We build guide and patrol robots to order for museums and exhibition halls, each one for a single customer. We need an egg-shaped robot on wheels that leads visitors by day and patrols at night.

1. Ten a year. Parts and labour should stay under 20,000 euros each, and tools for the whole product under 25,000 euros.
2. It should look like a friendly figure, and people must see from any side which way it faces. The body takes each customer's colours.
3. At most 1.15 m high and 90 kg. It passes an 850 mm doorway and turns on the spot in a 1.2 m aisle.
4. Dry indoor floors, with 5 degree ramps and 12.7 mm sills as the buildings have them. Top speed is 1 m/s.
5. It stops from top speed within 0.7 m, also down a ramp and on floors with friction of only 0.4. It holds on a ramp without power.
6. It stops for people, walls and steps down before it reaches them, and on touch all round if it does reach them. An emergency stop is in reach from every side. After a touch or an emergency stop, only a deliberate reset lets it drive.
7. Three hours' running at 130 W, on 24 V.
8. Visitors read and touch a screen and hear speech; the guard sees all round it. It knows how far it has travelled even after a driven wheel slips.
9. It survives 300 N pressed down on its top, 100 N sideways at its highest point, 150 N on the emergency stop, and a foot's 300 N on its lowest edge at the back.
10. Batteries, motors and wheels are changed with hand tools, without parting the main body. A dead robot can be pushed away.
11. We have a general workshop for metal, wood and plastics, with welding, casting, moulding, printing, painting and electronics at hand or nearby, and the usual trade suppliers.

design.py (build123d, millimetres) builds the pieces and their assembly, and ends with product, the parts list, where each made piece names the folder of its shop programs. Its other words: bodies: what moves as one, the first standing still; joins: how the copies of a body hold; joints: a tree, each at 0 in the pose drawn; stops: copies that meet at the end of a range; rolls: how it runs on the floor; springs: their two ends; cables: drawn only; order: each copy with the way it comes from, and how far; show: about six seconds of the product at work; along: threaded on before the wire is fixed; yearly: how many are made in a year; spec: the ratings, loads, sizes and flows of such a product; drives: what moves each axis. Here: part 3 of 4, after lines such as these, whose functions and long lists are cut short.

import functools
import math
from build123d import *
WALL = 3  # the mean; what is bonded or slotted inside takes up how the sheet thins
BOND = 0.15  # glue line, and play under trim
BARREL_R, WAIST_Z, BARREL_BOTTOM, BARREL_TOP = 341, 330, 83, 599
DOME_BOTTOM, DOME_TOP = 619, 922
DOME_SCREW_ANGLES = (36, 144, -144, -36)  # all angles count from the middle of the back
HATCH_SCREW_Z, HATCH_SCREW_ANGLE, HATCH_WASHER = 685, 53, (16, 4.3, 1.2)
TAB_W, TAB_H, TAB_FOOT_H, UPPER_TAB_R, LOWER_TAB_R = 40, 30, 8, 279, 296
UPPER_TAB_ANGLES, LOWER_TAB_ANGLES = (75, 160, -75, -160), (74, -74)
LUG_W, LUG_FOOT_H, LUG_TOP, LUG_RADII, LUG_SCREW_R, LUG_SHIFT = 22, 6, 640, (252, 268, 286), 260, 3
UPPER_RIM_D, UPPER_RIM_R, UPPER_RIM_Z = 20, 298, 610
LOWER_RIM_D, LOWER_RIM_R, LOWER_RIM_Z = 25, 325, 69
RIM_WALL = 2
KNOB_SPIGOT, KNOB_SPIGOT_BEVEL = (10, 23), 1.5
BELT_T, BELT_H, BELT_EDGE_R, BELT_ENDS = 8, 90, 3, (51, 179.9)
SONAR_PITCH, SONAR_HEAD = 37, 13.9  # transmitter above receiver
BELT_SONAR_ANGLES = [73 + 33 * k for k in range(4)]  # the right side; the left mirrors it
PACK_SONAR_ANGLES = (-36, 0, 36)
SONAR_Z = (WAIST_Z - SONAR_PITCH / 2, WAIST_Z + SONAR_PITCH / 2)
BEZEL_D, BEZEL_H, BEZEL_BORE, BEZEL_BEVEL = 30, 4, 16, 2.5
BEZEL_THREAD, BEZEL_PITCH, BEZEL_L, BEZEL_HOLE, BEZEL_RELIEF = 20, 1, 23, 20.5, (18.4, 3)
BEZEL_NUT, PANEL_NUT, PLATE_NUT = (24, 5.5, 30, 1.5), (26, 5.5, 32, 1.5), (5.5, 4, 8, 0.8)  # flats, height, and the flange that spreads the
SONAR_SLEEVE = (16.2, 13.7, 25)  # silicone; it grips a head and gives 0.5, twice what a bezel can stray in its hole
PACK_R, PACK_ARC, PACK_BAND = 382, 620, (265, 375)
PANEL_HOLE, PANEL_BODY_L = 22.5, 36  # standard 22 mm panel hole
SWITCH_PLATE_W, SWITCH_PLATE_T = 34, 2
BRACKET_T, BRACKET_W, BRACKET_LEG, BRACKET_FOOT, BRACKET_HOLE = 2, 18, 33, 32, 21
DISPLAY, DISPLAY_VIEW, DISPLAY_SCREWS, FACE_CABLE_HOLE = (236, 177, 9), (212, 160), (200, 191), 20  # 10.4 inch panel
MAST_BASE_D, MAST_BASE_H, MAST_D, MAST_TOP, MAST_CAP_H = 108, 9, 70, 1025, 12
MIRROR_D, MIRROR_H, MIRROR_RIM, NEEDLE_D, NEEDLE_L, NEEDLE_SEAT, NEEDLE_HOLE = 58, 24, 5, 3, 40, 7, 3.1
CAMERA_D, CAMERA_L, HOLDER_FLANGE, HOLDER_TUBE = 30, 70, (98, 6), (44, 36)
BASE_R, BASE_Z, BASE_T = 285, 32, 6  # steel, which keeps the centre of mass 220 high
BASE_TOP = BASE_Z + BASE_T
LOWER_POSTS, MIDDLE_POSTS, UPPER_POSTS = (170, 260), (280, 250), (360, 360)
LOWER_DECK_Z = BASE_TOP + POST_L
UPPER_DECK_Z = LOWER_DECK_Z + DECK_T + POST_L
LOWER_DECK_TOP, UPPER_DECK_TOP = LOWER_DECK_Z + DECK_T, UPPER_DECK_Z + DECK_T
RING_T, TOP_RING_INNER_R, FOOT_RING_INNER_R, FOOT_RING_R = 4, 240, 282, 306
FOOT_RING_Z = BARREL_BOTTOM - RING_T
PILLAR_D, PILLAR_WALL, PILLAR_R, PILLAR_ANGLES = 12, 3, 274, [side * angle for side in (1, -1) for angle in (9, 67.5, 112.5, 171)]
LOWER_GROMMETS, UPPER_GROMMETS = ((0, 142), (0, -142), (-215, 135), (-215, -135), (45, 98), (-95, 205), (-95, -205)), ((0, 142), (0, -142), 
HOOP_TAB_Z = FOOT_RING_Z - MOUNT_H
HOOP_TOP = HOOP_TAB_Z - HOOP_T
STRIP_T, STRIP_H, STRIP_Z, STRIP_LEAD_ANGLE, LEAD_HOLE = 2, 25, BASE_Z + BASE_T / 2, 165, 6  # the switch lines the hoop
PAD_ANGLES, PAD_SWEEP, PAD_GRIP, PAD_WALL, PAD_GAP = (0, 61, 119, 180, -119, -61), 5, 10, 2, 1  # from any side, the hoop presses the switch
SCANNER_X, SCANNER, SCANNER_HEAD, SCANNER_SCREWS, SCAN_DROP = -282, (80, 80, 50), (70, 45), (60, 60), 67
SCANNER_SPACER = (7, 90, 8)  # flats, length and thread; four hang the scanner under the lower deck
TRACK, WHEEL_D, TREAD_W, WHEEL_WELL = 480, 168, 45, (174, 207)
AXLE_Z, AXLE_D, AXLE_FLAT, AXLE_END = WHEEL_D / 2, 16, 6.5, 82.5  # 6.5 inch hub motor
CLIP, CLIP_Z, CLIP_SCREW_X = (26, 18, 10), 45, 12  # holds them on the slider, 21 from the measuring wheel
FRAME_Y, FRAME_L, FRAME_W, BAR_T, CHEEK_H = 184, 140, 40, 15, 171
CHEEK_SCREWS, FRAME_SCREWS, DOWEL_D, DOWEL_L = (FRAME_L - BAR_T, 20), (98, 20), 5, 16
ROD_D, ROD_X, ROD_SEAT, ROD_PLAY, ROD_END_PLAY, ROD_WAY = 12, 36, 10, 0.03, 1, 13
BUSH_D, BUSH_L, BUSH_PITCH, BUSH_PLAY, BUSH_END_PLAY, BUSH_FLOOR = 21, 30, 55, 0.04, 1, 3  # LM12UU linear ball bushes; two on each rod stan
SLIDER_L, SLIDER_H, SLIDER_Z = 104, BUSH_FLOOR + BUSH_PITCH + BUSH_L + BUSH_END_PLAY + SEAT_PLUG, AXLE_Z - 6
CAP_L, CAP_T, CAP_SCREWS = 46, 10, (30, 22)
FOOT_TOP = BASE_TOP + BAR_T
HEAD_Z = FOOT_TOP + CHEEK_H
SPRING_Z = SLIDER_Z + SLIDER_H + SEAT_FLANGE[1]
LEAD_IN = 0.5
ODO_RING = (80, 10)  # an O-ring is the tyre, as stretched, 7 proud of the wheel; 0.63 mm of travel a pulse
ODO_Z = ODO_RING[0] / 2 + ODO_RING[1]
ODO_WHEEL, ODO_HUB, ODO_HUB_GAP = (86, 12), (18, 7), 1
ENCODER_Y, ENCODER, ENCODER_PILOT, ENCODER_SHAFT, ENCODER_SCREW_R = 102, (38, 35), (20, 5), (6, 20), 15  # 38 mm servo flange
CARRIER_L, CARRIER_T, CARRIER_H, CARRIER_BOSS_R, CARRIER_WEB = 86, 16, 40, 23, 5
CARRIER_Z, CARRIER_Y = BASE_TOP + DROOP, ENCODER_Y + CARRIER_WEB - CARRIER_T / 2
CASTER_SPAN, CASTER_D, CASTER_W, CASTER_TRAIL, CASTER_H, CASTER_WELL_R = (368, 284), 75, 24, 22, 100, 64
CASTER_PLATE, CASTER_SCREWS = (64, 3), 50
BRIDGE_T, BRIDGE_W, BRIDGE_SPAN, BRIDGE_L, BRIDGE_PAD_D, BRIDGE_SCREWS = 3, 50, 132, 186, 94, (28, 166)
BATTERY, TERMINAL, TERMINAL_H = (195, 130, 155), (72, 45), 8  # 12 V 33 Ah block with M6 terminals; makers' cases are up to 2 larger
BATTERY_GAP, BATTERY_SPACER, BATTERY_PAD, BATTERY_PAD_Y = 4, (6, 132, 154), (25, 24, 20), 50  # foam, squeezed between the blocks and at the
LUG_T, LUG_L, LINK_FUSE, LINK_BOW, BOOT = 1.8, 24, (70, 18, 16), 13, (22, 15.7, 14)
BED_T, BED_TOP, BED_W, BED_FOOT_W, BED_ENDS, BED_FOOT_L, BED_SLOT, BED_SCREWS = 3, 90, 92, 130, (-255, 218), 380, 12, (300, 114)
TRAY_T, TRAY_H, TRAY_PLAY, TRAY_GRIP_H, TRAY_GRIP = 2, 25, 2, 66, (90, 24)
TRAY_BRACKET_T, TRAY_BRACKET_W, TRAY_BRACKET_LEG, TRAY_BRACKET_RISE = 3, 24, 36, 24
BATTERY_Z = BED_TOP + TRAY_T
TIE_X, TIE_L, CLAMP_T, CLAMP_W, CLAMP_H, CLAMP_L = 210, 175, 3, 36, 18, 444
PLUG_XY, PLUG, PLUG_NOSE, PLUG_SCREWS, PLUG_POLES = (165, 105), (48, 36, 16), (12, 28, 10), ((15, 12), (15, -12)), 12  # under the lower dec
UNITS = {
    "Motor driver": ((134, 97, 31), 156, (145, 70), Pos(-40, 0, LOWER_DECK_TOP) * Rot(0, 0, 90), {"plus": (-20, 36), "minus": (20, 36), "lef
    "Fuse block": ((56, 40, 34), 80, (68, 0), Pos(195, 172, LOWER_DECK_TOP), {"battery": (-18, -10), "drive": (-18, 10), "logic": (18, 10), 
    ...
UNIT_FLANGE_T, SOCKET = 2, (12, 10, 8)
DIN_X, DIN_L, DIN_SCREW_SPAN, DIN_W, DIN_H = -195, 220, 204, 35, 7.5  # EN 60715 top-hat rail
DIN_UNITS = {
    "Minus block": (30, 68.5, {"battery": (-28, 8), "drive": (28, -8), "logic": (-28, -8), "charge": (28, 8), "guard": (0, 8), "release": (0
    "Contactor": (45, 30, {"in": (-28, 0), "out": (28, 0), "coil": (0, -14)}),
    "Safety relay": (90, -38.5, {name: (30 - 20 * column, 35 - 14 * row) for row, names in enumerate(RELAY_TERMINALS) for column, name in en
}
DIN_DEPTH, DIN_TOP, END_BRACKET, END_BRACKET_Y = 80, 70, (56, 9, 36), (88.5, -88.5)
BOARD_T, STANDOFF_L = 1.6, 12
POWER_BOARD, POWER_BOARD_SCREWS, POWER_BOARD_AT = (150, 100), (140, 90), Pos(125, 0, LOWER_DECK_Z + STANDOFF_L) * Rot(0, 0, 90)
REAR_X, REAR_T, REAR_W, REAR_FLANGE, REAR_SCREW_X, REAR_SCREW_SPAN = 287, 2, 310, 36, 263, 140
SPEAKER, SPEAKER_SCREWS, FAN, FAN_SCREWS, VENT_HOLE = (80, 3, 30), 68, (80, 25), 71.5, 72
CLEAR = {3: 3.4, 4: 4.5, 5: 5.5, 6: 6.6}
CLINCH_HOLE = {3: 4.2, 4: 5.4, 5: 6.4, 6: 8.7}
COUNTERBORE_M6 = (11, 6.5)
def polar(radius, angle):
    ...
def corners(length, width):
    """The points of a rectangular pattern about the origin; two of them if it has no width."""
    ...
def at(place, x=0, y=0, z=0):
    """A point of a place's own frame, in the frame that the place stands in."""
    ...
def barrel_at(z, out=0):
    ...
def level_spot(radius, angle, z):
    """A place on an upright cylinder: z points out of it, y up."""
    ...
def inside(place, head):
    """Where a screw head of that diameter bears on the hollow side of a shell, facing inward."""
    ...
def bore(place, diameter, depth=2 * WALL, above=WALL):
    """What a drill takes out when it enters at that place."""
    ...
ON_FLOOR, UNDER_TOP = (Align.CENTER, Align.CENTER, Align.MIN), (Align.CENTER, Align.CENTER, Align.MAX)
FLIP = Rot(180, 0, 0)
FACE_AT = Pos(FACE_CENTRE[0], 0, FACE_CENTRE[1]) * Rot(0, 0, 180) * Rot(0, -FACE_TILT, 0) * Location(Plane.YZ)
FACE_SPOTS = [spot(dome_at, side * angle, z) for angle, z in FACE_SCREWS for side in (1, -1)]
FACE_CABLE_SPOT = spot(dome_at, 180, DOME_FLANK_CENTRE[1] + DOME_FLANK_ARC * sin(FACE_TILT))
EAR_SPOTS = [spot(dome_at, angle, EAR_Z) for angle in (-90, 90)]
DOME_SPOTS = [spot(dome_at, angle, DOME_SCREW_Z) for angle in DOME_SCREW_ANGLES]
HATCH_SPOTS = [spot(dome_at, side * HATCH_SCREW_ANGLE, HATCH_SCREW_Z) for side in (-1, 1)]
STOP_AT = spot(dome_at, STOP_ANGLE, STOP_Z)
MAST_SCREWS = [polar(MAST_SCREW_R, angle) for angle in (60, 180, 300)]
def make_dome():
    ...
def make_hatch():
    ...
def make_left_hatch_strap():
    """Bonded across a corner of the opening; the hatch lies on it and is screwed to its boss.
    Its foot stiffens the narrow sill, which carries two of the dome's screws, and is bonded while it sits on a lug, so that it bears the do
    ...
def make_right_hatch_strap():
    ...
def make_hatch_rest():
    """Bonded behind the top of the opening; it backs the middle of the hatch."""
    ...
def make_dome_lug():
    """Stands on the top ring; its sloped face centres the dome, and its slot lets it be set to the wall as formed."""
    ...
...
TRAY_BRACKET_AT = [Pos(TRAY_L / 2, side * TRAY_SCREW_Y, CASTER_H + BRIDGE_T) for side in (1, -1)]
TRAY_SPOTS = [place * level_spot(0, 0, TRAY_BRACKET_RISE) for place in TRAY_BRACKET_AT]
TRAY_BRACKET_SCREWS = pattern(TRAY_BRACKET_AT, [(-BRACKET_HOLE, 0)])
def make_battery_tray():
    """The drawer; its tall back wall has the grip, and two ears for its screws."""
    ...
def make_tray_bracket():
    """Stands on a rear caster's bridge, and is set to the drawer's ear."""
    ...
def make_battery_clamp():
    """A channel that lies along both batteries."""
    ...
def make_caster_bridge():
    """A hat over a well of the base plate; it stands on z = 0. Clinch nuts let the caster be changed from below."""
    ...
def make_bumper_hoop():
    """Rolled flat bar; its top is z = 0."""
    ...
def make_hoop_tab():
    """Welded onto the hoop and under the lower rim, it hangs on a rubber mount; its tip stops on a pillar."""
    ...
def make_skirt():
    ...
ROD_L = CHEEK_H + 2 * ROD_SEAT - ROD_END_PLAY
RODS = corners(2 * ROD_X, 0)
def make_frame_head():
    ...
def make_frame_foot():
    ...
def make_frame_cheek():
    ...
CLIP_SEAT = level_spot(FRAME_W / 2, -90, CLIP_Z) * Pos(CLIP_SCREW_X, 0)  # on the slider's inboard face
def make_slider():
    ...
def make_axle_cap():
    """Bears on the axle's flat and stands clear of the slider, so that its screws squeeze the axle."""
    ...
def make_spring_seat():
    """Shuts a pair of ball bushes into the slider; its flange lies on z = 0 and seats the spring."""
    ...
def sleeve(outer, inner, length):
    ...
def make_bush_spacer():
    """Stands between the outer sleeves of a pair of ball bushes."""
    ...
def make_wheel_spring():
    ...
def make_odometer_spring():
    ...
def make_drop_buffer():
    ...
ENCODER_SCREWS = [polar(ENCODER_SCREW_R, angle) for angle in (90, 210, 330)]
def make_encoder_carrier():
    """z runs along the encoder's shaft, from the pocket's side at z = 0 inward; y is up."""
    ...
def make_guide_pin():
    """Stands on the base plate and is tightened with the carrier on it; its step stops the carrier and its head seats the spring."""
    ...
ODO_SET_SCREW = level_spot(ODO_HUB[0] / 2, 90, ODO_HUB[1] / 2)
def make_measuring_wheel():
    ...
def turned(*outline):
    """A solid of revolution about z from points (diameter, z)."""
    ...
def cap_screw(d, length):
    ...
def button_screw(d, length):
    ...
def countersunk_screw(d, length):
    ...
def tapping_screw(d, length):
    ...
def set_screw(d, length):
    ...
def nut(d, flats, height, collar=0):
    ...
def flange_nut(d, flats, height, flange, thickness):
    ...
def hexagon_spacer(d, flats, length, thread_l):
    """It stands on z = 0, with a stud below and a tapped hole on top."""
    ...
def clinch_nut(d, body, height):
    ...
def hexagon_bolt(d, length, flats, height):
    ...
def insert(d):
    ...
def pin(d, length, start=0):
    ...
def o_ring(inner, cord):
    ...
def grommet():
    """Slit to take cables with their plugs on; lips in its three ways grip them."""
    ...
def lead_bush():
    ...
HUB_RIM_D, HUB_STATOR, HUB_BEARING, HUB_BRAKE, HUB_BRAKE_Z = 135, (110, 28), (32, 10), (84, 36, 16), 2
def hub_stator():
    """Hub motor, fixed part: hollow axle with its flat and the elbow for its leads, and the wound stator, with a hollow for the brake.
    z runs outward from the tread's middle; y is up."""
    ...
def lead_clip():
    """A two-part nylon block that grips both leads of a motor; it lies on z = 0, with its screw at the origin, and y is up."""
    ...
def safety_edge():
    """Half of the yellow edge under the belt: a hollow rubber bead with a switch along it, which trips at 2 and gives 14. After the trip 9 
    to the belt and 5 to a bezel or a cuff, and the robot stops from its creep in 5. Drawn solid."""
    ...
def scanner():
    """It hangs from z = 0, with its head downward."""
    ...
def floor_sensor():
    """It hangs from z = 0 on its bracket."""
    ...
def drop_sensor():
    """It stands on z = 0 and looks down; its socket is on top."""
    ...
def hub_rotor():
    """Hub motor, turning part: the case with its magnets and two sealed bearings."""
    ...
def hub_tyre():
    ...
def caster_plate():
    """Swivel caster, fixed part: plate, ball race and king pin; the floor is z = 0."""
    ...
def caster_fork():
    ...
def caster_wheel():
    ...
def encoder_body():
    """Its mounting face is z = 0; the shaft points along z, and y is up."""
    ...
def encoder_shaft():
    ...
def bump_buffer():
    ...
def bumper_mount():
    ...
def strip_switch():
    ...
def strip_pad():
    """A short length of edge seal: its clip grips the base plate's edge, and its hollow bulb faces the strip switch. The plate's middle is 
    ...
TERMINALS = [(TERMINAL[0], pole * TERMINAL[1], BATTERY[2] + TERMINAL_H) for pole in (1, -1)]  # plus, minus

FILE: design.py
LUG_MOUTH = level_spot(LUG_L, 0, LUG_T)


def battery():
    with BuildPart() as case:
        Box(*BATTERY, align=ON_FLOOR)
        chamfer(case.edges().group_by(Axis.Z)[0], 2.5)
        with Locations(TERMINALS):
            Cylinder(8, TERMINAL_H, align=UNDER_TOP)
            Hole(6 / 2, 10)
    return case.part


def cable_lug():
    """A ring on z = 0 with its crimped barrel along x."""
    with BuildPart() as lug:
        with BuildSketch():
            Circle(6)
            Rectangle(LUG_L / 2, 6, align=(Align.MIN, Align.CENTER))
            Circle(CLEAR[6] / 2, mode=Mode.SUBTRACT)
        extrude(amount=LUG_T)
        add(bore(LUG_MOUTH, 8, LUG_L - 10, 0))
    return lug.part


def fuse_link():
    """The lead between the batteries: two lugs, and a fuse in a holder, bowed aside so that it takes up any distance between the posts."""
    post = (BATTERY[0] + BATTERY_GAP) / 2 + TERMINAL[0]
    with BuildPart() as link:
        add(Pos(-post, 0) * cable_lug())
        with BuildLine() as way:
            Spline((LUG_L - 1 - post, 0, LUG_T), (1 - LINK_FUSE[0] / 2, -LINK_BOW, LUG_T), tangents=((1, 0, 0), (1, 0, 0)))
        with BuildSketch(Plane(way.line @ 0, z_dir=(1, 0, 0))):
            Circle(3)
        sweep(path=way.line)
        mirror(about=Plane.YZ)
        with Locations((0, -LINK_BOW, LUG_T)):
            Box(*LINK_FUSE)
    return link.part


def terminal_boot():
    """Covers post, bolt and lug; z = 0 is the post's top."""
    outer, inner, height = BOOT
    with BuildPart() as boot:
        for diameter, width, top, mode in ((outer, 13, height, Mode.ADD), (inner, 9, height - 2, Mode.SUBTRACT)):
            with BuildSketch(Plane.XY.offset(2 - TERMINAL_H)):
                Circle(diameter / 2)
                Rectangle(LUG_L + 2, width, align=(Align.MIN, Align.CENTER))
            extrude(amount=top, mode=mode)
    return boot.part


def battery_socket():
    """It runs from x = 0 to its mouth."""
    with BuildPart() as socket:
        Box(*PLUG, align=(Align.MIN, Align.CENTER, Align.CENTER))
        with Locations((PLUG[0], 0)):
            Box(*PLUG_NOSE, align=(Align.MAX, Align.CENTER, Align.CENTER), mode=Mode.SUBTRACT)
        with Locations(list(PLUG_SCREWS)):
            Hole(CLEAR[4] / 2)
    return socket.part


PLUG_END = 2 * PLUG[0] - PLUG_NOSE[0]


def battery_plug():
    """Its sprung contacts grip in the socket; they are drawn as a nose that is 0.04 tight."""
    length, width, height = PLUG_NOSE
    with BuildPart() as plug:
        with Locations((PLUG[0], 0)):
            Box(PLUG_END - PLUG[0], PLUG[1], PLUG[2] - 2, align=(Align.MIN, Align.CENTER, Align.CENTER))
            Box(length, width + 0.04, height + 0.04, align=(Align.MAX, Align.CENTER, Align.CENTER))
    return plug.part


def block(*size):
    with BuildPart() as part:
        Box(*size, align=ON_FLOOR)
    return part.part


def flanged_unit(name):
    """A boxed unit on a mounting flange, with keyed sockets on its top."""
    (length, width, height), flange, screws, _, sockets = UNITS[name]
    with BuildPart() as unit:
        Box(length, width, height, align=ON_FLOOR)
        chamfer(unit.edges().group_by(Axis.Z)[-1], 2)
        Box(flange, width, UNIT_FLANGE_T, align=ON_FLOOR)
        with Locations(corners(*screws)):
            Hole(CLEAR[4] / 2)
        with Locations([(x, y, height) for x, y in sockets.values()]):
            Box(*SOCKET, align=ON_FLOOR)
    return unit.part


def din_rail():
    """EN 60715 top hat, 35 x 7.5."""
    half = [(12.5, 1), (12.5, DIN_H), (DIN_W / 2, DIN_H), (DIN_W / 2, DIN_H - 1), (13.5, DIN_H - 1), (13.5, 0)]
    with BuildPart() as rail:
        with BuildSketch(Plane.XZ):
            Polygon(*half, *[(-x, z) for x, z in reversed(half)], align=None)
        extrude(amount=DIN_L / 2, both=True)
        with GridLocations(0, DIN_SCREW_SPAN, 1, 2):
            Hole(CLEAR[4] / 2)
    return rail.part


def din_block(depth, width, top):
    """A block whose two sprung hooks snap under the rail's lips."""
    lip, barb, root = DIN_W / 2, 0.6, DIN_H + 14
    hook = [(lip, root), (lip, DIN_H - 1), (lip - barb, DIN_H - 1), (lip - barb, DIN_H - 1.5), (lip + 0.6, 3), (lip + 1.5, 3), (lip + 1.5, root)]
    with BuildPart() as unit:
        with Locations((0, 0, DIN_H)):
            Box(depth, width, top - DIN_H, align=ON_FLOOR)
            with GridLocations(DIN_W + 2, 0, 2, 1):
                Box(4, width, root - DIN_H, align=ON_FLOOR, mode=Mode.SUBTRACT)
        with BuildSketch(Plane.XZ):
            Polygon(*hook, align=None)
            mirror(about=Plane.YZ)
        extrude(amount=width / 2, both=True)
    return unit.part


def din_unit(name):
    """A unit on the rail, with screw terminals on its top."""
    width, _, terminals = DIN_UNITS[name]
    with BuildPart() as unit:
        add(din_block(DIN_DEPTH, width, DIN_TOP))
        with Locations([(x, y, DIN_TOP) for x, y in terminals.values()]):
            Box(*SOCKET, align=ON_FLOOR)
    return unit.part


SONAR_BACK, SONAR_SOCKET = -BEZEL_L - 3.6, (10, -5)


def sonar():
    """A ranger with two heads on a small board; z = 0 is the bezels' seat, and its bus sockets face sideways."""
    with BuildPart() as ranger:
        with Locations((0, 0, SONAR_BACK)):
            Box(2 * SONAR_SOCKET[0], SONAR_PITCH + 20, 1.6, align=ON_FLOOR)
            Box(2 * SONAR_SOCKET[0], 12, -2 * SONAR_SOCKET[1], align=UNDER_TOP)
            with GridLocations(0, SONAR_PITCH, 1, 2):
                Cylinder(SONAR_HEAD / 2, BEZEL_H - 1 - SONAR_BACK, align=ON_FLOOR)
                Cylinder(BEZEL_THREAD / 2 - LEAD_IN, -BEZEL_L - SONAR_BACK, align=ON_FLOOR)
    return ranger.part


def display():
    """Its glass is z = 0."""
    width, height, thickness = DISPLAY
    with BuildPart() as panel:
        Box(*DISPLAY, align=UNDER_TOP)
        with Locations([(x, y, -thickness) for x, y in corners(*DISPLAY_SCREWS)]):
            Box(12, DISPLAY_SCREWS[1] - height + 1, 1, align=ON_FLOOR)
            Hole(CLEAR[3] / 2)
        with Locations((0, DISPLAY_SOCKET_Y, -thickness)):
            Box(*SOCKET, align=UNDER_TOP)
    return panel.part


DISPLAY_SOCKET_Y = at(FACE_AT.inverse() * FACE_CABLE_SPOT).Y


def camera():
    return turned((0, -CAMERA_L), (CAMERA_D - 0.1, -CAMERA_L), (CAMERA_D - 0.1, -10), (24, -10), (24, 0), (16, 0), (14, -2), (0, -2))


def loudspeaker():
    frame, flange, depth = SPEAKER
    with BuildPart() as speaker:
        with BuildSketch():
            RectangleRounded(frame, frame, 6)
            with Locations(corners(SPEAKER_SCREWS, SPEAKER_SCREWS)):
                Circle(CLEAR[4] / 2, mode=Mode.SUBTRACT)
        extrude(amount=flange)
        add(turned((0, -depth), (46, -depth), (46, -depth / 2), (VENT_HOLE - 2, 0), (0, 0)))
        add(turned((0, -8), (22, -10), (VENT_HOLE - 4, flange), (0, flange)), mode=Mode.SUBTRACT)
    return speaker.part


def fan():
    frame, depth = FAN
    with BuildPart() as blower:
        with BuildSketch():
            RectangleRounded(frame, frame, 4)
            Circle(frame / 2 - 2, mode=Mode.SUBTRACT)
            Circle(16)
            with Locations(corners(FAN_SCREWS, FAN_SCREWS)):
                Circle(CLEAR[4] / 2, mode=Mode.SUBTRACT)
        extrude(amount=depth)
        with PolarLocations(frame / 3, 7), Locations((0, 0, depth / 2)):
            Box(frame / 3 - 2, 20, 1.2, rotation=(50, 0, 0))
    return blower.part


def panel_fitting(*head):
    """A 22 mm panel device with that head; the panel's face is z = 0."""
    return turned((0, -PANEL_BODY_L), (19, -PANEL_BODY_L), (19, -14), (22, -14), (22, 0), *head)


def key_switch():
    with BuildPart() as switch:
        add(panel_fitting((28, 0), (28, 3), (20, 6), (0, 6)))
        with Locations((0, 0, 6)):
            Box(2, 9, 5, align=UNDER_TOP, mode=Mode.SUBTRACT)
    return switch.part


def charge_socket():
    """Its three contacts lie sunk in holes that no finger enters."""
    with BuildPart() as socket:
        add(panel_fitting((28, 0), (28, 4), (19, 4), (19, -10), (16, -10), (16, 2), (0, 2)))
        with Locations((0, 0, 2)), PolarLocations(4, 3):
            Hole(2.5 / 2, 12)
    return socket.part


# ======== Where every copy stands

def spread(places, points, z=0, turn=Pos()):
    """A pattern of places, repeated on each of the places given."""
    return [place * Pos(x, y, z) * turn for place in places for x, y in points]


def lifted(places, z, turn=Pos()):
    return [place * Pos(0, 0, z) * turn for place in places]


def on_plan(points, z, turn=Pos()):
    return spread([Pos()], points, z, turn)


def round_about(angles, z=0):
    return [Rot(0, 0, angle) * Pos(0, 0, z) for angle in angles]


def nut_seat(z):
    """How deep a bezel's nut lies under the belt's face, where its rim meets the barrel's hollow side."""
    rim_points = [polar(BEZEL_NUT[2] / 2, angle) for angle in range(0, 360, 10)]
    return BARREL_R + BELT_T - min(math.sqrt(barrel_at(z + v, -WALL)[0] ** 2 - u ** 2) for u, v in rim_points)


OUTWARD = Rot(-90, 0, 0) * Rot(0, 0, 180)  # z along y, and y up
HUB_AT = [place * Pos(0, TRACK / 2 - FRAME_Y, AXLE_Z) * OUTWARD for place in FRAME_AT]
ENCODER_AT = [place * Pos(0, ENCODER_Y, ODO_Z) * OUTWARD for place in ODO_AT]
ODO_WHEEL_AT = lifted(ENCODER_AT, ODO_HUB_Y - ENCODER_Y)
BELT_STATIONS = [side * angle for side in (-1, 1) for angle in BELT_SONAR_ANGLES]
SONAR_AT = [*[level_spot(BARREL_R + BELT_T, angle, WAIST_Z) for angle in BELT_STATIONS], *[level_spot(PLATE_R, angle, WAIST_Z) for angle in PACK_SONAR_ANGLES]]
HEADS = [(0, z - WAIST_Z) for z in SONAR_Z]
PACK_NUT_SEAT = PLATE_R - math.sqrt((PACK_R - WALL) ** 2 - (BEZEL_NUT[2] / 2) ** 2)
DIN_AT = {name: Pos(DIN_X, y, LOWER_DECK_TOP) for name, (_, y, _) in DIN_UNITS.items()}
BATTERY_AT = [Rot(0, 0, turn) * Pos((BATTERY[0] + BATTERY_GAP) / 2, 0, BATTERY_Z) for turn in (180, 0)]  # front, rear
BATTERY_TOP = BATTERY_Z + BATTERY[2]
# x runs along each terminal's lug; the link joins the first and the last
TERMINAL_AT = [place * Pos(*terminal) * Rot(0, 0, turn) for place, turns in zip(BATTERY_AT, ((180, 180), (0, 180))) for terminal, turn in zip(TERMINALS, turns)]
CASTER_PLATE_AT, CLIP_AT = lifted(BRIDGE_AT, 0, Rot(0, 0, 45)), lifted(FRAME_AT, SLIDER_Z, CLIP_SEAT)
NOSE_SPOTS = nose_spots(-1) + nose_spots(1)
HOLDER_AT, LAMP_BOARD_AT = Pos(0, 0, DOME_TOP - WALL), LAMP_AT * Pos(0, 0, STANDOFF_L - REAR_T)
TAIL_AT = Pos(0, 0, LOWER_RIM_Z) * KNOB_SEAT
KNOB_LIFT = KNOB_SPIGOT[1] - LOWER_RIM_D / 2 - math.sqrt((LOWER_RIM_D / 2 - RIM_WALL) ** 2 - (KNOB_SPIGOT[0] / 2 - KNOB_SPIGOT_BEVEL) ** 2)
TOP_RING_TOP = BARREL_TOP + RING_T
LUG_SCREWS = [polar(LUG_SCREW_R, angle) for angle in DOME_SCREW_ANGLES]

PLACES = {
    "Base plate": [Pos(0, 0, BASE_Z)],
    # Suspension, left then right
    "Frame foot": lifted(FRAME_AT, BASE_TOP),

    "Frame cheek": spread(FRAME_AT, corners(CHEEK_SCREWS[0], 0), FOOT_TOP),
    "Frame head": lifted(FRAME_AT, HEAD_Z + BAR_T, FLIP),
    "Foot screw": spread(FRAME_AT, corners(*CHEEK_SCREWS), BASE_TOP + COUNTERBORE_M6[1], FLIP),
    "Head screw": spread(FRAME_AT, corners(*CHEEK_SCREWS), HEAD_Z + BAR_T - COUNTERBORE_M6[1]),
    "Frame screw": spread(FRAME_AT, corners(*FRAME_SCREWS), BASE_Z, FLIP),
    "Spring pin": on_plan(BASE_DOWELS, BASE_Z + 1),
    "Guide rod": spread(FRAME_AT, RODS, FOOT_TOP - ROD_SEAT),
    "Drop buffer": spread(FRAME_AT, RODS, FOOT_TOP),
    "Wheel spring": spread(FRAME_AT, RODS, SPRING_Z),
    "Slider": lifted(FRAME_AT, SLIDER_Z),
    "Bush": spread([place * Pos(0, 0, z) for place in FRAME_AT for z in (0, BUSH_PITCH)], RODS, SLIDER_Z + BUSH_FLOOR),
    "Bush spacer": spread(FRAME_AT, RODS, SLIDER_Z + BUSH_FLOOR + BUSH_L),
    "Spring seat": spread(FRAME_AT, RODS, SLIDER_Z + SLIDER_H),
    "Lead clip": CLIP_AT,
    "Clip screw": lifted(CLIP_AT, CLIP[1]),
    "Bump buffer": lifted(FRAME_AT, SLIDER_Z + SLIDER_H),
    "Axle cap": lifted(FRAME_AT, AXLE_Z - AXLE_FLAT),
    "Cap screw": spread(FRAME_AT, corners(*CAP_SCREWS), AXLE_Z - AXLE_FLAT - CAP_T, FLIP),
    "Hub stator": HUB_AT, "Hub brake": lifted(HUB_AT, HUB_BRAKE_Z), "Hub rotor": HUB_AT, "Tyre": HUB_AT,
    # Measuring wheels
    "Encoder carrier": lifted(ENCODER_AT, CARRIER_WEB - CARRIER_T, Rot(0, 180, 0)),
    "Encoder": ENCODER_AT, "Encoder shaft": ENCODER_AT,
    "Encoder screw": spread(ENCODER_AT, ENCODER_SCREWS, CARRIER_WEB),
    "Measuring wheel": ODO_WHEEL_AT,
    "Measuring tyre": lifted(ODO_WHEEL_AT, ODO_HUB[1] + ODO_WHEEL[1] / 2),
    "Wheel set screw": [place * ODO_SET_SCREW * Pos(0, 0, -0.5) for place in ODO_WHEEL_AT],
    "Guide pin": on_plan(BASE_GUIDES, BASE_TOP),
    "Odometer spring": on_plan(BASE_GUIDES, CARRIER_Z + CARRIER_H),
    "Guide screw": on_plan(BASE_GUIDES, BASE_Z, FLIP),
    # Casters
    "Caster bridge": lifted(BRIDGE_AT, BASE_TOP),
    "Caster plate": CASTER_PLATE_AT, "Caster fork": CASTER_AT,
    "Caster wheel": spread(CASTER_AT, [(CASTER_TRAIL, 0)], CASTER_D / 2, OUTWARD),
    "Caster screw": spread(CASTER_PLATE_AT, corners(CASTER_SCREWS, CASTER_SCREWS), CASTER_H - CASTER_PLATE[1], FLIP),
    "Caster nut": spread(CASTER_PLATE_AT, corners(CASTER_SCREWS, CASTER_SCREWS), CASTER_H + BRIDGE_T),
    "Bridge screw": spread(BRIDGE_AT, corners(*BRIDGE_SCREWS), BASE_TOP + BRIDGE_T),
    "Bridge nut": spread(BRIDGE_AT, corners(*BRIDGE_SCREWS), BASE_Z, FLIP),
    # Batteries
    "Battery bed": [Pos(0, 0, BASE_TOP)],
    "Bed screw": on_plan(corners(*BED_SCREWS), BASE_TOP + BED_T),
    "Bed nut": on_plan(corners(*BED_SCREWS), BASE_Z, FLIP),
    "Battery tray": [Pos(0, 0, BED_TOP)],
    "Tray bracket": TRAY_BRACKET_AT,
    "Bracket screw": on_plan(TRAY_BRACKET_SCREWS, CASTER_H + BRIDGE_T + TRAY_BRACKET_T),
    "Tray screw": lifted(TRAY_SPOTS, TRAY_T),
    "Tray nut": [*lifted(TRAY_SPOTS, -TRAY_BRACKET_T, FLIP), *on_plan(TRAY_BRACKET_SCREWS, CASTER_H, FLIP)],
    "Rod nut": on_plan(TIE_RODS, BED_TOP, FLIP),
    "Battery pad": on_plan(corners(TRAY_L - BATTERY_PAD[0], 2 * BATTERY_PAD_Y), BATTERY_Z + TRAY_T),
    "Battery spacer": [Pos(0, 0, BATTERY_Z + LEAD_IN)],
    "Battery": BATTERY_AT,
    "Battery clamp": [Pos(0, 0, BATTERY_TOP)],
    "Tie rod": on_plan(TIE_RODS, BED_TOP - 4 + TIE_L),
    "Jam nut": on_plan(TIE_RODS, BATTERY_Z),
    "Tie nut": on_plan(TIE_RODS, BATTERY_TOP + CLAMP_T),
    "Fuse link": [Pos(0, -TERMINAL[1], BATTERY_TOP + TERMINAL_H)],
    "Cable lug": TERMINAL_AT[1:3],  # minus, plus
    "Terminal bolt": lifted(TERMINAL_AT, LUG_T),
    "Terminal boot": TERMINAL_AT,
    "Battery socket": [PLUG_AT], "Battery plug": [PLUG_AT],
    "Socket screw": on_plan(SOCKET_SCREWS, LOWER_DECK_Z - PLUG[2], FLIP),
    # Frame
    "Pillar": on_plan(PILLARS, BASE_TOP),
    "Pillar screw": on_plan(PILLARS, BARREL_BOTTOM),
    "Pillar nut": on_plan(PILLARS, BASE_Z, FLIP),
    "Foot ring": [Pos(0, 0, FOOT_RING_Z)],
    "Ring nut": on_plan(RING_NUTS, FOOT_RING_Z, FLIP),
    "Ring screw": [*on_plan(LOWER_TABS, FOOT_RING_Z, FLIP), *on_plan(RING_NUTS, BARREL_BOTTOM + TAB_FOOT_H)],
    "Lower rim": [Pos(0, 0, LOWER_RIM_Z)],
    "Tail knob": [TAIL_AT * Pos(0, 0, KNOB_LIFT)],
    "Knob screw": [TAIL_AT * Pos(0, 0, -LOWER_RIM_D) * FLIP],
    "Post": [*on_plan(corners(*LOWER_POSTS), BASE_TOP), *on_plan(corners(*MIDDLE_POSTS), LOWER_DECK_TOP)],
    "Short post": on_plan(corners(*UPPER_POSTS), UPPER_DECK_TOP),
    "Post screw": [place for span, under, over in ((LOWER_POSTS, BASE_Z, LOWER_DECK_TOP), (MIDDLE_POSTS, LOWER_DECK_Z, UPPER_DECK_TOP), (UPPER_POSTS, UPPER_DECK_Z, TOP_RING_TOP))
                   for place in (*on_plan(corners(*span), under, FLIP), *on_plan(corners(*span), over))],
    "Lower deck": [Pos(0, 0, LOWER_DECK_Z)],
    "Upper deck": [Pos(0, 0, UPPER_DECK_Z)],
    "Grommet": [*on_plan(LOWER_GROMMETS, LOWER_DECK_Z), *on_plan(UPPER_GROMMETS, UPPER_DECK_Z)],
    "Lower deck nut": [*on_plan([*LOWER_UNIT_SCREWS, *DIN_SCREWS], LOWER_DECK_Z, FLIP), *on_plan([*LOWER_BRACKET_SCREWS, *SENSOR_SCREWS, *SOCKET_SCREWS], LOWER_DECK_TOP)],
    "Upper deck nut": on_plan([*UPPER_UNIT_SCREWS, *UPPER_BRACKET_SCREWS], UPPER_DECK_Z, FLIP),
    "Lower deck screw": [*on_plan(LOWER_UNIT_SCREWS, LOWER_DECK_TOP + UNIT_FLANGE_T), *on_plan(DIN_SCREWS, LOWER_DECK_TOP + 1),
                         *on_plan(LOWER_BRACKET_SCREWS, LOWER_DECK_Z - BRACKET_T, FLIP), *on_plan(SENSOR_SCREWS, LOWER_DECK_Z - UNIT_FLANGE_T, FLIP)],
    "Upper deck screw": on_plan([*UPPER_UNIT_SCREWS, *UPPER_BRACKET_SCREWS], UPPER_DECK_TOP + UNIT_FLANGE_T),
    "Pack bracket": BRACKET_AT,
    "Bracket nut": lifted(FLANK_SPOTS, -WALL - BOND - BRACKET_T, FLIP),
    "Top ring": [Pos(0, 0, BARREL_TOP)],
    "Upper rim": [Pos(0, 0, UPPER_RIM_Z)],
    "Dome lug": round_about(DOME_SCREW_ANGLES),
    "Lug insert": lifted(DOME_SPOTS, -WALL - 2 * BOND),
    "Lug screw": on_plan(LUG_SCREWS, TOP_RING_TOP + LUG_FOOT_H),
    "Lug nut": on_plan(LUG_SCREWS, BARREL_TOP, FLIP),
    # Electronics
    **{name: [unit[3]] for name, unit in UNITS.items()},
    **{name: [place] for name, place in {**DIN_AT, **FITTING_AT}.items()},
    "Mounting rail": [Pos(DIN_X, 0, LOWER_DECK_TOP)],
    "End bracket": on_plan([(DIN_X, y) for y in END_BRACKET_Y], LOWER_DECK_TOP),
    "Power board": [POWER_BOARD_AT],
    "Lamp board": [LAMP_BOARD_AT],
    "Standoff": [*on_plan(BOARD_STANDOFFS, LOWER_DECK_Z), *lifted(LAMP_SPOTS, -REAR_T)],
    "Board screw": [*on_plan(BOARD_STANDOFFS, LOWER_DECK_Z + STANDOFF_L + BOARD_T), *lifted(LAMP_SPOTS, STANDOFF_L - REAR_T + BOARD_T)],
    "Rear panel": [Pos()],
    "Rear panel nut": [*lifted([*SPEAKER_SPOTS, *FAN_SPOTS], -REAR_T, FLIP), *on_plan(REAR_SCREWS, LOWER_DECK_TOP + REAR_T), *on_plan(REAR_SCREWS, UPPER_DECK_Z - REAR_T, FLIP)],
    "Rear panel screw": [*on_plan(REAR_SCREWS, LOWER_DECK_Z, FLIP), *on_plan(REAR_SCREWS, UPPER_DECK_TOP)],
    "Loudspeaker": [SPEAKER_AT],
    "Speaker screw": lifted(SPEAKER_SPOTS, SPEAKER[1]),
    "Fan": [FAN_AT],
    "Fan screw": lifted(FAN_SPOTS, FAN[1]),
    # Guards
    "Scanner": [SCANNER_AT],
    "Scanner spacer": spread([SCANNER_AT], corners(*SCANNER_SCREWS)),
    "Scanner screw": on_plan(SCANNER_HOLES, LOWER_DECK_TOP),
    "Floor sensor": FLOOR_SENSOR_AT,
    "Drop sensor": DROP_SENSOR_AT,
    "Sensor screw": on_plan(DROP_SCREWS, BARREL_BOTTOM + UNIT_FLANGE_T),
    "Sensor nut": on_plan(DROP_SCREWS, FOOT_RING_Z, FLIP),
    "Stop button": [STOP_AT],
    "Hoop tab": round_about(PILLAR_ANGLES, HOOP_TAB_Z),
    "Bumper mount": on_plan(MOUNTS, HOOP_TAB_Z),
    "Mount screw": on_plan(MOUNTS, BARREL_BOTTOM),
    "Hoop screw": on_plan(MOUNTS, HOOP_TOP, FLIP),
    "Bumper hoop": [Pos(0, 0, HOOP_TOP)], "Strip switch": round_about([STRIP_LEAD_ANGLE - 180]), "Skirt": [Pos()],
    "Strip pad": round_about(PAD_ANGLES, STRIP_Z),
    "Lead bush": [inside(place, 9) for place in RAIL_LEADS],
    # Barrel
    "Left barrel": [Pos()], "Right barrel": [Pos()], "Left cuff": [Pos()], "Right cuff": [Pos()], "Left hand": [Pos()], "Right hand": [Pos()],
    "Belt": [Pos(0, 0, WAIST_Z) * FLIP, Pos(0, 0, WAIST_Z)],
    "Bump rail": round_about((-RAIL_MIDDLE, RAIL_MIDDLE)),
    "Seam strap": [Pos()], "Nose lug": [Pos()],
    "Nose insert": lifted([*NOSE_SPOTS, *SEAM_SPOTS], -WALL - 2 * BOND),
    "Nose screw": [*NOSE_SPOTS, *SEAM_SPOTS],
    "Cuff screw": [inside(place, 6.6) for side in (-1, 1) for place in cuff_spots(side)],
    "Upper tab": round_about(UPPER_TAB_ANGLES),
    "Lower tab": round_about(LOWER_TAB_ANGLES),
    "Tab insert": [*on_plan(UPPER_TABS, BARREL_TOP), *on_plan(LOWER_TABS, BARREL_BOTTOM, FLIP)],
    "Tab screw": on_plan(UPPER_TABS, TOP_RING_TOP),
    "Sonar": SONAR_AT,
    "Bezel": spread(SONAR_AT, HEADS),
    "Sonar sleeve": spread(SONAR_AT, HEADS, BEZEL_H - 1 - SONAR_SLEEVE[2]),
    "Bezel nut": [*[place * Pos(x, y, -nut_seat(WAIST_Z + y)) * FLIP for place in SONAR_AT[:8] for x, y in HEADS], *spread(SONAR_AT[8:], HEADS, -PACK_NUT_SEAT, FLIP)],
    # Backpack
    "Backpack": [Pos()], "Window": [Pos()], "Grille": [Pos()], "Arch": [Pos()],
    "Sonar plate": round_about(PACK_SONAR_ANGLES, WAIST_Z),
    "Plate screw": [place for angle in PACK_SONAR_ANGLES for place in plate_spots(PLATE_R, angle, WAIST_Z)],
    "Plate nut": [inside(place, PLATE_NUT[2]) for angle in PACK_SONAR_ANGLES for place in plate_spots(PACK_R, angle, WAIST_Z)],
    "Switch plate": [FITTING_AT["Main switch"] * Pos(0, 0, -WALL - SWITCH_PLATE_T)],
    "Panel nut": [*lifted(FITTING_AT.values(), -WALL - SWITCH_PLATE_T, FLIP), inside(STOP_AT, PANEL_NUT[2] + 4)],
    "Flank screw": FLANK_SPOTS,
    # Dome
    "Dome": [Pos()], "Hatch": [Pos()],
    "Dome screw": DOME_SPOTS,
    "Left hatch strap": round_about([-HATCH_SCREW_ANGLE]), "Right hatch strap": round_about([HATCH_SCREW_ANGLE]), "Hatch rest": [Pos()],
    "Strap insert": lifted(HATCH_SPOTS, -WALL - 2 * BOND),
    "Hatch washer": HATCH_SPOTS,
    "Hatch screw": lifted(HATCH_SPOTS, HATCH_WASHER[2]),
    "Face box": [FACE_AT],
    "Display": [FACE_AT * Pos(0, 0, -WALL)],
    "Display screw": spread([FACE_AT], corners(*DISPLAY_SCREWS), -WALL - DISPLAY[2], FLIP),
    "Face screw": [inside(place, 6.6) for place in FACE_SPOTS],
    "Ear": EAR_SPOTS,
    "Ear insert": lifted(EAR_SPOTS, 2 * BOND, FLIP),
    "Ear screw": [inside(place, 8.5) for place in EAR_SPOTS],
    "Mast base": [Pos(0, 0, DOME_TOP)],
    "Mast screw": on_plan(MAST_SCREWS, DOME_TOP + MAST_BASE_H),
    "Mast tube": [Pos(0, 0, MAST_TUBE_Z)],
    "Mast cap": [Pos(0, 0, MAST_TOP - MAST_CAP_H)],
    "Mirror": [Pos(0, 0, MIRROR_Z)],
    "Mirror screw": [Pos(0, 0, MAST_TOP)],
    "Needle": [Pos(0, 0, MIRROR_Z - MIRROR_H + NEEDLE_SEAT - NEEDLE_L)],
    "Camera holder": [HOLDER_AT],
    "Camera": [HOLDER_AT * Pos(0, 0, -1)],
    "Camera set screw": [HOLDER_AT * level_spot((CAMERA_D - 0.1) / 2 + 8, 0, HOLDER_SCREW_Z)],
}


def placed(name, shape):
    return [place * shape for place in PLACES[name]]


if __name__ == "__main__":
    assembly = Compound(children=[
        *placed("Dome", make_dome()),  # Dome
        *placed("Hatch", make_hatch()),  # Hatch
        *placed("Left hatch strap", make_left_hatch_strap()),  # Left hatch strap
        *placed("Right hatch strap", make_right_hatch_strap()),  # Right hatch strap
        *placed("Hatch rest", make_hatch_rest()),  # Hatch rest
        *placed("Dome lug", make_dome_lug()),  # Dome lug
        *placed("Face box", make_face_box()),  # Face box
        *placed("Ear", make_ear()),  # Ear
        *placed("Mast base", make_mast_base()),  # Mast base
        *placed("Mast tube", make_mast_tube()),  # Mast tube
        *placed("Mast cap", make_mast_cap()),  # Mast cap
        *placed("Mirror", make_mirror()),  # Mirror
        *placed("Camera holder", make_camera_holder()),  # Camera holder
        *placed("Left barrel", make_left_barrel()),  # Left barrel
        *placed("Right barrel", make_right_barrel()),  # Right barrel
        *placed("Upper tab", make_upper_tab()),  # Upper tab
        *placed("Lower tab", make_lower_tab()),  # Lower tab
        *placed("Left cuff", make_left_cuff()),  # Left cuff
        *placed("Right cuff", make_right_cuff()),  # Right cuff
        *placed("Left hand", make_left_hand()),  # Left hand
        *placed("Right hand", make_right_hand()),  # Right hand
        *placed("Belt", make_belt()),  # Belt
        *placed("Seam strap", make_seam_strap()),  # Seam strap
        *placed("Nose lug", make_nose_lug()),  # Nose lug
        *placed("Bezel", make_bezel()),  # Bezel
        *placed("Upper rim", make_upper_rim()),  # Upper rim
        *placed("Lower rim", make_lower_rim()),  # Lower rim
        *placed("Tail knob", make_tail_knob()),  # Tail knob
        *placed("Backpack", make_backpack()),  # Backpack
        *placed("Window", make_window()),  # Window
        *placed("Grille", make_grille()),  # Grille
        *placed("Arch", make_arch()),  # Arch
        *placed("Sonar plate", make_sonar_plate()),  # Sonar plate
        *placed("Switch plate", make_switch_plate()),  # Switch plate
        *placed("Pack bracket", make_pack_bracket()),  # Pack bracket
        *placed("Base plate", make_base_plate()),  # Base plate
        *placed("Post", make_post()),  # Post
        *placed("Short post", make_short_post()),  # Short post
        *placed("Pillar", make_pillar()),  # Pillar
        *placed("Foot ring", make_foot_ring()),  # Foot ring
        *placed("Top ring", make_top_ring()),  # Top ring
        *placed("Lower deck", make_lower_deck()),  # Lower deck
        *placed("Upper deck", make_upper_deck()),  # Upper deck
        *placed("Rear panel", make_rear_panel()),  # Rear panel
        *placed("Power board", make_power_board()),  # Power board
        *placed("Lamp board", make_lamp_board()),  # Lamp board
        *placed("Battery bed", make_battery_bed()),  # Battery bed
        *placed("Battery tray", make_battery_tray()),  # Battery tray
        *placed("Battery clamp", make_battery_clamp()),  # Battery clamp
        *placed("Caster bridge", make_caster_bridge()),  # Caster bridge
        *placed("Bumper hoop", make_bumper_hoop()),  # Bumper hoop
        *placed("Hoop tab", make_hoop_tab()),  # Hoop tab
        *placed("Skirt", make_skirt()),  # Skirt
        *placed("Frame foot", make_frame_foot()),  # Frame foot
        *placed("Frame head", make_frame_head()),  # Frame head
        *placed("Frame cheek", make_frame_cheek()),  # Frame cheek
        *placed("Slider", make_slider()),  # Slider
        *placed("Axle cap", make_axle_cap()),  # Axle cap
        *placed("Spring seat", make_spring_seat()),  # Spring seat
        *placed("Wheel spring", make_wheel_spring()),  # Wheel spring
        *placed("Drop buffer", make_drop_buffer()),  # Drop buffer
        *placed("Encoder carrier", make_encoder_carrier()),  # Encoder carrier
        *placed("Guide pin", make_guide_pin()),  # Guide pin
        *placed("Odometer spring", make_odometer_spring()),  # Odometer spring
        *placed("Measuring wheel", make_measuring_wheel()),  # Measuring wheel
        *placed("Tray bracket", make_tray_bracket()),  # Tray bracket
        *placed("Bush spacer", make_bush_spacer()),  # Bush spacer
        *placed("Hub stator", hub_stator()),  # Hub stator
        *placed("Hub brake", sleeve(*HUB_BRAKE)),  # Hub brake
        *placed("Hub rotor", hub_rotor()),  # Hub rotor
        *placed("Tyre", hub_tyre()),  # Tyre
        *placed("Caster plate", caster_plate()),  # Caster plate
        *placed("Caster fork", caster_fork()),  # Caster fork
        *placed("Caster wheel", caster_wheel()),  # Caster wheel
        *placed("Encoder", encoder_body()),  # Encoder
        *placed("Encoder shaft", encoder_shaft()),  # Encoder shaft
        *placed("Guide rod", pin(ROD_D - ROD_PLAY, ROD_L)),  # Guide rod
        *placed("Bush", sleeve(BUSH_D - BUSH_PLAY, ROD_D, BUSH_L)),  # Bush
        *placed("Lead clip", lead_clip()),  # Lead clip
        *placed("Bump buffer", bump_buffer()),  # Bump buffer
        *placed("Bumper mount", bumper_mount()),  # Bumper mount
        *placed("Strip switch", strip_switch()),  # Strip switch
        *placed("Strip pad", strip_pad()),  # Strip pad
        *placed("Bump rail", safety_edge()),  # Bump rail
        *placed("Scanner", scanner()),  # Scanner
        *placed("Scanner spacer", hexagon_spacer(4, *SCANNER_SPACER)),  # Scanner spacer
        *placed("Floor sensor", floor_sensor()),  # Floor sensor
        *placed("Drop sensor", drop_sensor()),  # Drop sensor
        *placed("Battery", battery()),  # Battery
        *placed("Fuse link", fuse_link()),  # Fuse link
        *placed("Cable lug", cable_lug()),  # Cable lug
        *placed("Terminal bolt", hexagon_bolt(6, 10, 10, 4)),  # Terminal bolt
        *placed("Terminal boot", terminal_boot()),  # Terminal boot
        *placed("Battery pad", block(*BATTERY_PAD)),  # Battery pad
        *placed("Battery spacer", block(*BATTERY_SPACER)),  # Battery spacer
        *placed("Battery socket", battery_socket()),  # Battery socket
        *placed("Battery plug", battery_plug()),  # Battery plug
        *placed("Motor driver", flanged_unit("Motor driver")),  # Motor driver
        *placed("Converter 19V", flanged_unit("Converter 19V")),  # Converter 19V
        *placed("Converter 12V", flanged_unit("Converter 12V")),  # Converter 12V
        *placed("Computer", flanged_unit("Computer")),  # Computer
        *placed("Radio", flanged_unit("Radio")),  # Radio
        *placed("Amplifier", flanged_unit("Amplifier")),  # Amplifier
        *placed("Battery guard", flanged_unit("Battery guard")),  # Battery guard
        *placed("Charge diode", flanged_unit("Charge diode")),  # Charge diode
        *placed("Sonar monitor", flanged_unit("Sonar monitor")),  # Sonar monitor
        *placed("Release relay", flanged_unit("Release relay")),  # Release relay
        *placed("Release pack", flanged_unit("Release pack")),  # Release pack
        *placed("Left socket", flanged_unit("Left socket")),  # Left socket
        *placed("Right socket", flanged_unit("Right socket")),  # Right socket
        *placed("Mounting rail", din_rail()),  # Mounting rail
        *placed("Fuse block", flanged_unit("Fuse block")),  # Fuse block
        *placed("End bracket", din_block(*END_BRACKET)),  # End bracket
        *placed("Minus block", din_unit("Minus block")),  # Minus block
        *placed("Contactor", din_unit("Contactor")),  # Contactor
        *placed("Safety relay", din_unit("Safety relay")),  # Safety relay
        *placed("Sonar", sonar()),  # Sonar
        *placed("Sonar sleeve", sleeve(*SONAR_SLEEVE)),  # Sonar sleeve
        *placed("Display", display()),  # Display

        *placed("Camera", camera()),  # Camera
        *placed("Loudspeaker", loudspeaker()),  # Loudspeaker
        *placed("Fan", fan()),  # Fan
        *placed("Stop button", panel_fitting((29, 0), (29, 6), (18, 6), (18, 14), (40, 14), (40, 20), (30, 26), (0, 27))),  # Stop button
        *placed("Reset button", key_switch()),  # Reset button
        *placed("Main switch", key_switch()),  # Main switch
        *placed("Charge socket", charge_socket()),  # Charge socket
        *placed("Panel nut", flange_nut(22, *PANEL_NUT)),  # Panel nut
        *placed("Grommet", grommet()),  # Grommet
        *placed("Lead bush", lead_bush()),  # Lead bush
        *placed("Measuring tyre", o_ring(*ODO_RING)),  # Measuring tyre
        *placed("Frame screw", cap_screw(6, 16)),  # Frame screw
        *placed("Foot screw", cap_screw(6, 20)),  # Foot screw
        *placed("Head screw", cap_screw(6, 20)),  # Head screw
        *placed("Bridge screw", cap_screw(6, 20)),  # Bridge screw
        *placed("Caster screw", cap_screw(6, 12)),  # Caster screw
        *placed("Post screw", cap_screw(5, 16)),  # Post screw
        *placed("Bed screw", cap_screw(5, 20)),  # Bed screw
        *placed("Ring screw", cap_screw(5, 16)),  # Ring screw
        *placed("Tray screw", cap_screw(5, 10)),  # Tray screw
        *placed("Bracket screw", cap_screw(5, 10)),  # Bracket screw
        *placed("Guide screw", cap_screw(4, 16)),  # Guide screw
        *placed("Cap screw", cap_screw(5, 20)),  # Cap screw
        *placed("Lug screw", cap_screw(5, 20)),  # Lug screw
        *placed("Pillar screw", cap_screw(5, 60)),  # Pillar screw
        *placed("Knob screw", cap_screw(5, 12)),  # Knob screw
        *placed("Ear screw", cap_screw(5, 12)),  # Ear screw
        *placed("Tab screw", cap_screw(5, 12)),  # Tab screw
        *placed("Lower deck screw", cap_screw(4, 10)),  # Lower deck screw
        *placed("Upper deck screw", cap_screw(4, 10)),  # Upper deck screw
        *placed("Rear panel screw", cap_screw(4, 10)),  # Rear panel screw
        *placed("Speaker screw", cap_screw(4, 10)),  # Speaker screw
        *placed("Mount screw", cap_screw(4, 10)),  # Mount screw
        *placed("Scanner screw", cap_screw(4, 10)),  # Scanner screw
        *placed("Sensor screw", cap_screw(4, 10)),  # Sensor screw
        *placed("Clip screw", cap_screw(4, 25)),  # Clip screw
        *placed("Socket screw", cap_screw(4, 25)),  # Socket screw
        *placed("Hoop screw", cap_screw(4, 8)),  # Hoop screw
        *placed("Fan screw", cap_screw(4, 30)),  # Fan screw
        *placed("Board screw", cap_screw(3, 8)),  # Board screw
        *placed("Encoder screw", button_screw(3, 10)),  # Encoder screw
        *placed("Plate screw", button_screw(3, 12)),  # Plate screw
        *placed("Dome screw", button_screw(4, 10)),  # Dome screw
        *placed("Nose screw", button_screw(4, 10)),  # Nose screw
        *placed("Hatch screw", button_screw(4, 12)),  # Hatch screw
        *placed("Hatch washer", sleeve(*HATCH_WASHER)),  # Hatch washer
        *placed("Flank screw", button_screw(4, 10)),  # Flank screw
        *placed("Mast screw", countersunk_screw(4, 20)),  # Mast screw
        *placed("Mirror screw", countersunk_screw(4, 20)),  # Mirror screw
        *placed("Face screw", tapping_screw(3.5, 13)),  # Face screw
        *placed("Cuff screw", tapping_screw(3.5, 13)),  # Cuff screw
        *placed("Display screw", tapping_screw(2.9, 9.5)),  # Display screw
        *placed("Wheel set screw", set_screw(3, 6)),  # Wheel set screw
        *placed("Camera set screw", set_screw(4, 8)),  # Camera set screw
        *placed("Bridge nut", nut(6, 10, 5.2, 1.8)),  # Bridge nut
        *placed("Tie nut", nut(6, 10, 5.2, 1.8)),  # Tie nut
        *placed("Jam nut", nut(6, 10, 5.2)),  # Jam nut
        *placed("Caster nut", clinch_nut(6, 11, 4)),  # Caster nut
        *placed("Rod nut", clinch_nut(6, 11, 4)),  # Rod nut
        *placed("Tray nut", clinch_nut(5, 8.7, 2)),  # Tray nut
        *placed("Ring nut", clinch_nut(5, 8.7, 2)),  # Ring nut
        *placed("Bed nut", nut(5, 8, 4.7, 1.5)),  # Bed nut
        *placed("Pillar nut", nut(5, 8, 4.7, 1.5)),  # Pillar nut
        *placed("Lug nut", nut(5, 8, 4.7, 1.5)),  # Lug nut
        *placed("Plate nut", flange_nut(3, *PLATE_NUT)),  # Plate nut
        *placed("Bezel nut", flange_nut(BEZEL_THREAD, *BEZEL_NUT)),  # Bezel nut
        *placed("Lower deck nut", clinch_nut(4, 7.9, 2)),  # Lower deck nut
        *placed("Upper deck nut", clinch_nut(4, 7.9, 2)),  # Upper deck nut
        *placed("Rear panel nut", clinch_nut(4, 7.9, 2)),  # Rear panel nut
        *placed("Bracket nut", clinch_nut(4, 7.9, 2)),  # Bracket nut
        *placed("Sensor nut", clinch_nut(4, 7.9, 2)),  # Sensor nut
        *placed("Standoff", sleeve(CLINCH_HOLE[3], 3, STANDOFF_L)),  # Standoff
        *placed("Tab insert", insert(5)),  # Tab insert
        *placed("Ear insert", insert(5)),  # Ear insert
        *placed("Lug insert", insert(4)),  # Lug insert
        *placed("Strap insert", insert(4)),  # Strap insert
        *placed("Nose insert", insert(4)),  # Nose insert
        *placed("Tie rod", pin(6, TIE_L, -TIE_L)),  # Tie rod
        *placed("Spring pin", sleeve(DOWEL_D, 3, DOWEL_L)),  # Spring pin
        *placed("Needle", pin(NEEDLE_D, NEEDLE_L)),  # Needle
    ])


# ======== The product

def copies(name, *numbers):
    """Names of a piece's copies: those with these numbers, or all."""
    return [f"{name}-{number}" for number in numbers or range(1, len(PLACES[name]) + 1)]


def share(name, k, parts=2):
    """The numbers of the k-th of equal shares of a piece's copies."""
    each = len(PLACES[name]) // parts
    return range(k * each + 1, (k + 1) * each + 1)


def of(k, *names, parts=2):
    return [copy for name in names for copy in copies(name, *share(name, k, parts))]


def xyz(vector):
    return [round(v, 4) + 0 for v in vector]


def axis_of(place):
    return xyz(at(place, z=1) - at(place))


def put(names, way=(0, 0, 1), travel=60):
    return [{"put": names, "from": xyz(way), "travel": travel}]


def drive_in(name, *numbers, travel=40, way=1):
    """Steps that bring copies in along their own axes, together where these are parallel."""
    steps = {}
    for copy in copies(name, *numbers):
        direction = tuple(way * v for v in axis_of(PLACES[name][int(copy.rpartition("-")[2]) - 1]))
        steps.setdefault(direction, []).append(copy)
    return [step for direction, names in steps.items() for step in put(names, direction, travel)]


def group(name, first, steps, way=(0, 0, 1), travel=300):
    """Built aside on its first copy, then put in as one."""
    return [{"group": name, "steps": [{"put": first}, *steps]}, *put([f"@{name}"], way, travel)]


UP, DOWN, BACK, FRONT = (0, 0, 1), (0, 0, -1), (1, 0, 0), (-1, 0, 0)
SIDES = ("left", "right")
CORNERS = ("rear right", "front right", "front left", "rear left")


def suspension_steps(k):
    slider = group(f"{SIDES[k]} slider", of(k, "Slider"), [*put(of(k, "Bush")[:2], UP, SLIDER_H), *put(of(k, "Bush spacer"), UP, SLIDER_H), *put(of(k, "Bush")[2:]),
                                                           *put(of(k, "Spring seat")), *put(of(k, "Bump buffer")),
                                                           *drive_in("Lead clip", k + 1), *drive_in("Clip screw", k + 1)])
    return [*group(f"{SIDES[k]} suspension", of(k, "Frame foot"), [
        *put(of(k, "Spring pin"), DOWN), *put(of(k, "Frame cheek")), *put(of(k, "Foot screw"), DOWN), *put(of(k, "Guide rod")), *put(of(k, "Drop buffer"), UP, ROD_L),
        *slider, *put(of(k, "Wheel spring"), UP, 80), *put(of(k, "Frame head")), *put(of(k, "Head screw"))]), *put(of(k, "Frame screw"), DOWN)]


def odometer_steps(k):
    out = (0, 2 * k - 1, 0)
    return [*group(f"{SIDES[k]} odometer", of(k, "Encoder carrier"), [
        *put(of(k, "Encoder", "Encoder shaft"), [-v for v in out]), *put(of(k, "Encoder screw"), out), *put(of(k, "Measuring wheel"), out), *put(of(k, "Wheel set screw")),
        {"put": of(k, "Measuring tyre"), "in_place": "opened"}]),  # stretched over the rim
        *put(of(k, "Odometer spring")), *put(of(k, "Guide pin"), UP, 110), *put(of(k, "Guide screw"), DOWN)]


def caster_steps(k):
    steps, n = put(of(k, "Caster nut", parts=4)), {0: 1, 3: 2}.get(k)  # the rear bridges carry the drawer's brackets
    if n:
        steps += [*drive_in("Tray nut", n + 2), *group(f"tray bracket {n}", copies("Tray bracket", n), drive_in("Tray nut", n, travel=10), UP, 60), *drive_in("Bracket screw", n)]
    return [*group(f"{CORNERS[k]} bridge", of(k, "Caster bridge", parts=4), steps),
            *put(of(k, "Bridge screw", parts=4)), *put(of(k, "Bridge nut", parts=4), DOWN)]


def wheel_steps():
    """Motors and casters go in from below, the way they are changed."""
    return [*[step for k in (0, 1) for step in put(of(k, "Hub stator", "Hub brake", "Hub rotor", "Tyre"), DOWN, 200)], *put(copies("Axle cap"), DOWN, 100), *put(copies("Cap screw"), DOWN, 100),
            *[step for k in range(4) for step in put(of(k, "Caster plate", "Caster fork", "Caster wheel", parts=4), DOWN, 120)], *put(copies("Caster screw"), DOWN, 120)]


def sonar_steps(stations):
    heads = [2 * number + head for number in stations for head in (-1, 0)]
    return [*drive_in("Bezel", *heads), *drive_in("Bezel nut", *heads, travel=25), *drive_in("Sonar sleeve", *heads, way=-1), *drive_in("Sonar", *stations, way=-1)]


def bracket_steps(*numbers, way):
    return [step for n in numbers for step in group(f"pack bracket {n}", copies("Pack bracket", n), drive_in("Bracket nut", n, travel=10), way, 60)]


def barrel_steps(k):
    """Each half comes in from its side with its own leads, which are plugged in at the back; its screws are driven from above, from below or from outside."""
    side, name, tabs = 2 * k - 1, SIDES[k].capitalize(), ((3, 4), (1, 2))[k]
    toward = lambda angle: (*polar(1, angle), 0)
    steps = [step for n in tabs for step in group(f"upper tab {n}", copies("Upper tab", n), drive_in("Tab insert", n), toward(UPPER_TAB_ANGLES[n - 1] + 180), 60)]
    steps += group(f"lower tab {2 - k}", copies("Lower tab", 2 - k), drive_in("Tab insert", 6 - k), toward(LOWER_TAB_ANGLES[1 - k] + 180), 60)
    steps += [] if k else group("seam strap", ["Seam strap-1"], drive_in("Nose insert", 5, 6, 7), BACK, 60)
    steps += [*put(copies(f"{name} cuff"), toward(side * 105)), *drive_in("Cuff screw", *share("Cuff screw", k)), *put(copies(f"{name} hand"), toward(side * 120)),
              *put(of(k, "Belt"), toward(side * BELT_MIDDLE), 250), *sonar_steps(range(4 * k + 1, 4 * k + 5)),
              *drive_in("Lead bush", k + 1), *put(of(k, "Bump rail"), toward(side * RAIL_MIDDLE), 80)]
    return [*group(f"{SIDES[k]} barrel", copies(f"{name} barrel"), steps, (0, side, 0), 450), *drive_in("Tab screw", *tabs, travel=80), *drive_in("Ring screw", 2 - k, travel=100)]


DRAWER_STEPS = [
    *drive_in("Rod nut"), *put(copies("Tie rod")), *drive_in("Jam nut", travel=TIE_L), *put(copies("Battery pad")),
    *put(["Battery-1"], UP, 250), *put(["Battery spacer-1"], UP, 250), *put(["Battery-2"], UP, 250), *put(["Battery clamp-1"]), *drive_in("Tie nut"),
    *put([*copies("Cable lug"), "Fuse link-1"]), *drive_in("Terminal bolt"), *put(copies("Terminal boot"))]
LOWER_GROMMET_COPIES, UPPER_GROMMET_COPIES = copies("Grommet")[:len(LOWER_GROMMETS)], copies("Grommet")[len(LOWER_GROMMETS):]
LOWER_DECK_STEPS = [
    *drive_in("Lower deck nut"), *put(copies("Standoff", 1, 2, 3, 4), DOWN), *put(LOWER_GROMMET_COPIES),
    *put([*[f"{name}-1" for name in LOWER_UNITS], "Power board-1"]), *put([*copies("Floor sensor"), "Battery socket-1"], DOWN),
    *group("scanner", ["Scanner-1"], drive_in("Scanner spacer"), DOWN, 60),
    *group("switchgear", ["Mounting rail-1"], [step for name in (*DIN_UNITS, "End bracket") for step in put(copies(name))]), *bracket_steps(1, 2, way=DOWN),
    *drive_in("Lower deck screw"), *drive_in("Scanner screw"), *drive_in("Socket screw"), *drive_in("Board screw", 1, 2, 3, 4),
    *put(copies("Post", 5, 6, 7, 8)), *drive_in("Post screw", *share("Post screw", 2, 6)),
    *group("rear panel", ["Rear panel-1"], [*drive_in("Rear panel nut", travel=15), *put(copies("Standoff", 5, 6, 7), FRONT), *put(["Loudspeaker-1", "Fan-1", "Lamp board-1"], BACK),
                                            *drive_in("Speaker screw"), *drive_in("Fan screw"), *drive_in("Board screw", 5, 6, 7)]),
    *drive_in("Rear panel screw", 1, 2)]
UPPER_DECK_STEPS = [
    *drive_in("Upper deck nut"), *put(UPPER_GROMMET_COPIES), *put(["Computer-1", "Radio-1"]), *bracket_steps(3, 4, way=UP), *drive_in("Upper deck screw"),
    *put(copies("Short post")), *drive_in("Post screw", *share("Post screw", 4, 6))]
TOP_RING_STEPS = [
    *put(["Upper rim-1"]), *[step for n in (1, 2, 3, 4) for step in group(f"dome lug {n}", copies("Dome lug", n), drive_in("Lug insert", n), UP, 60)],
    *drive_in("Lug screw"), *drive_in("Lug nut")]
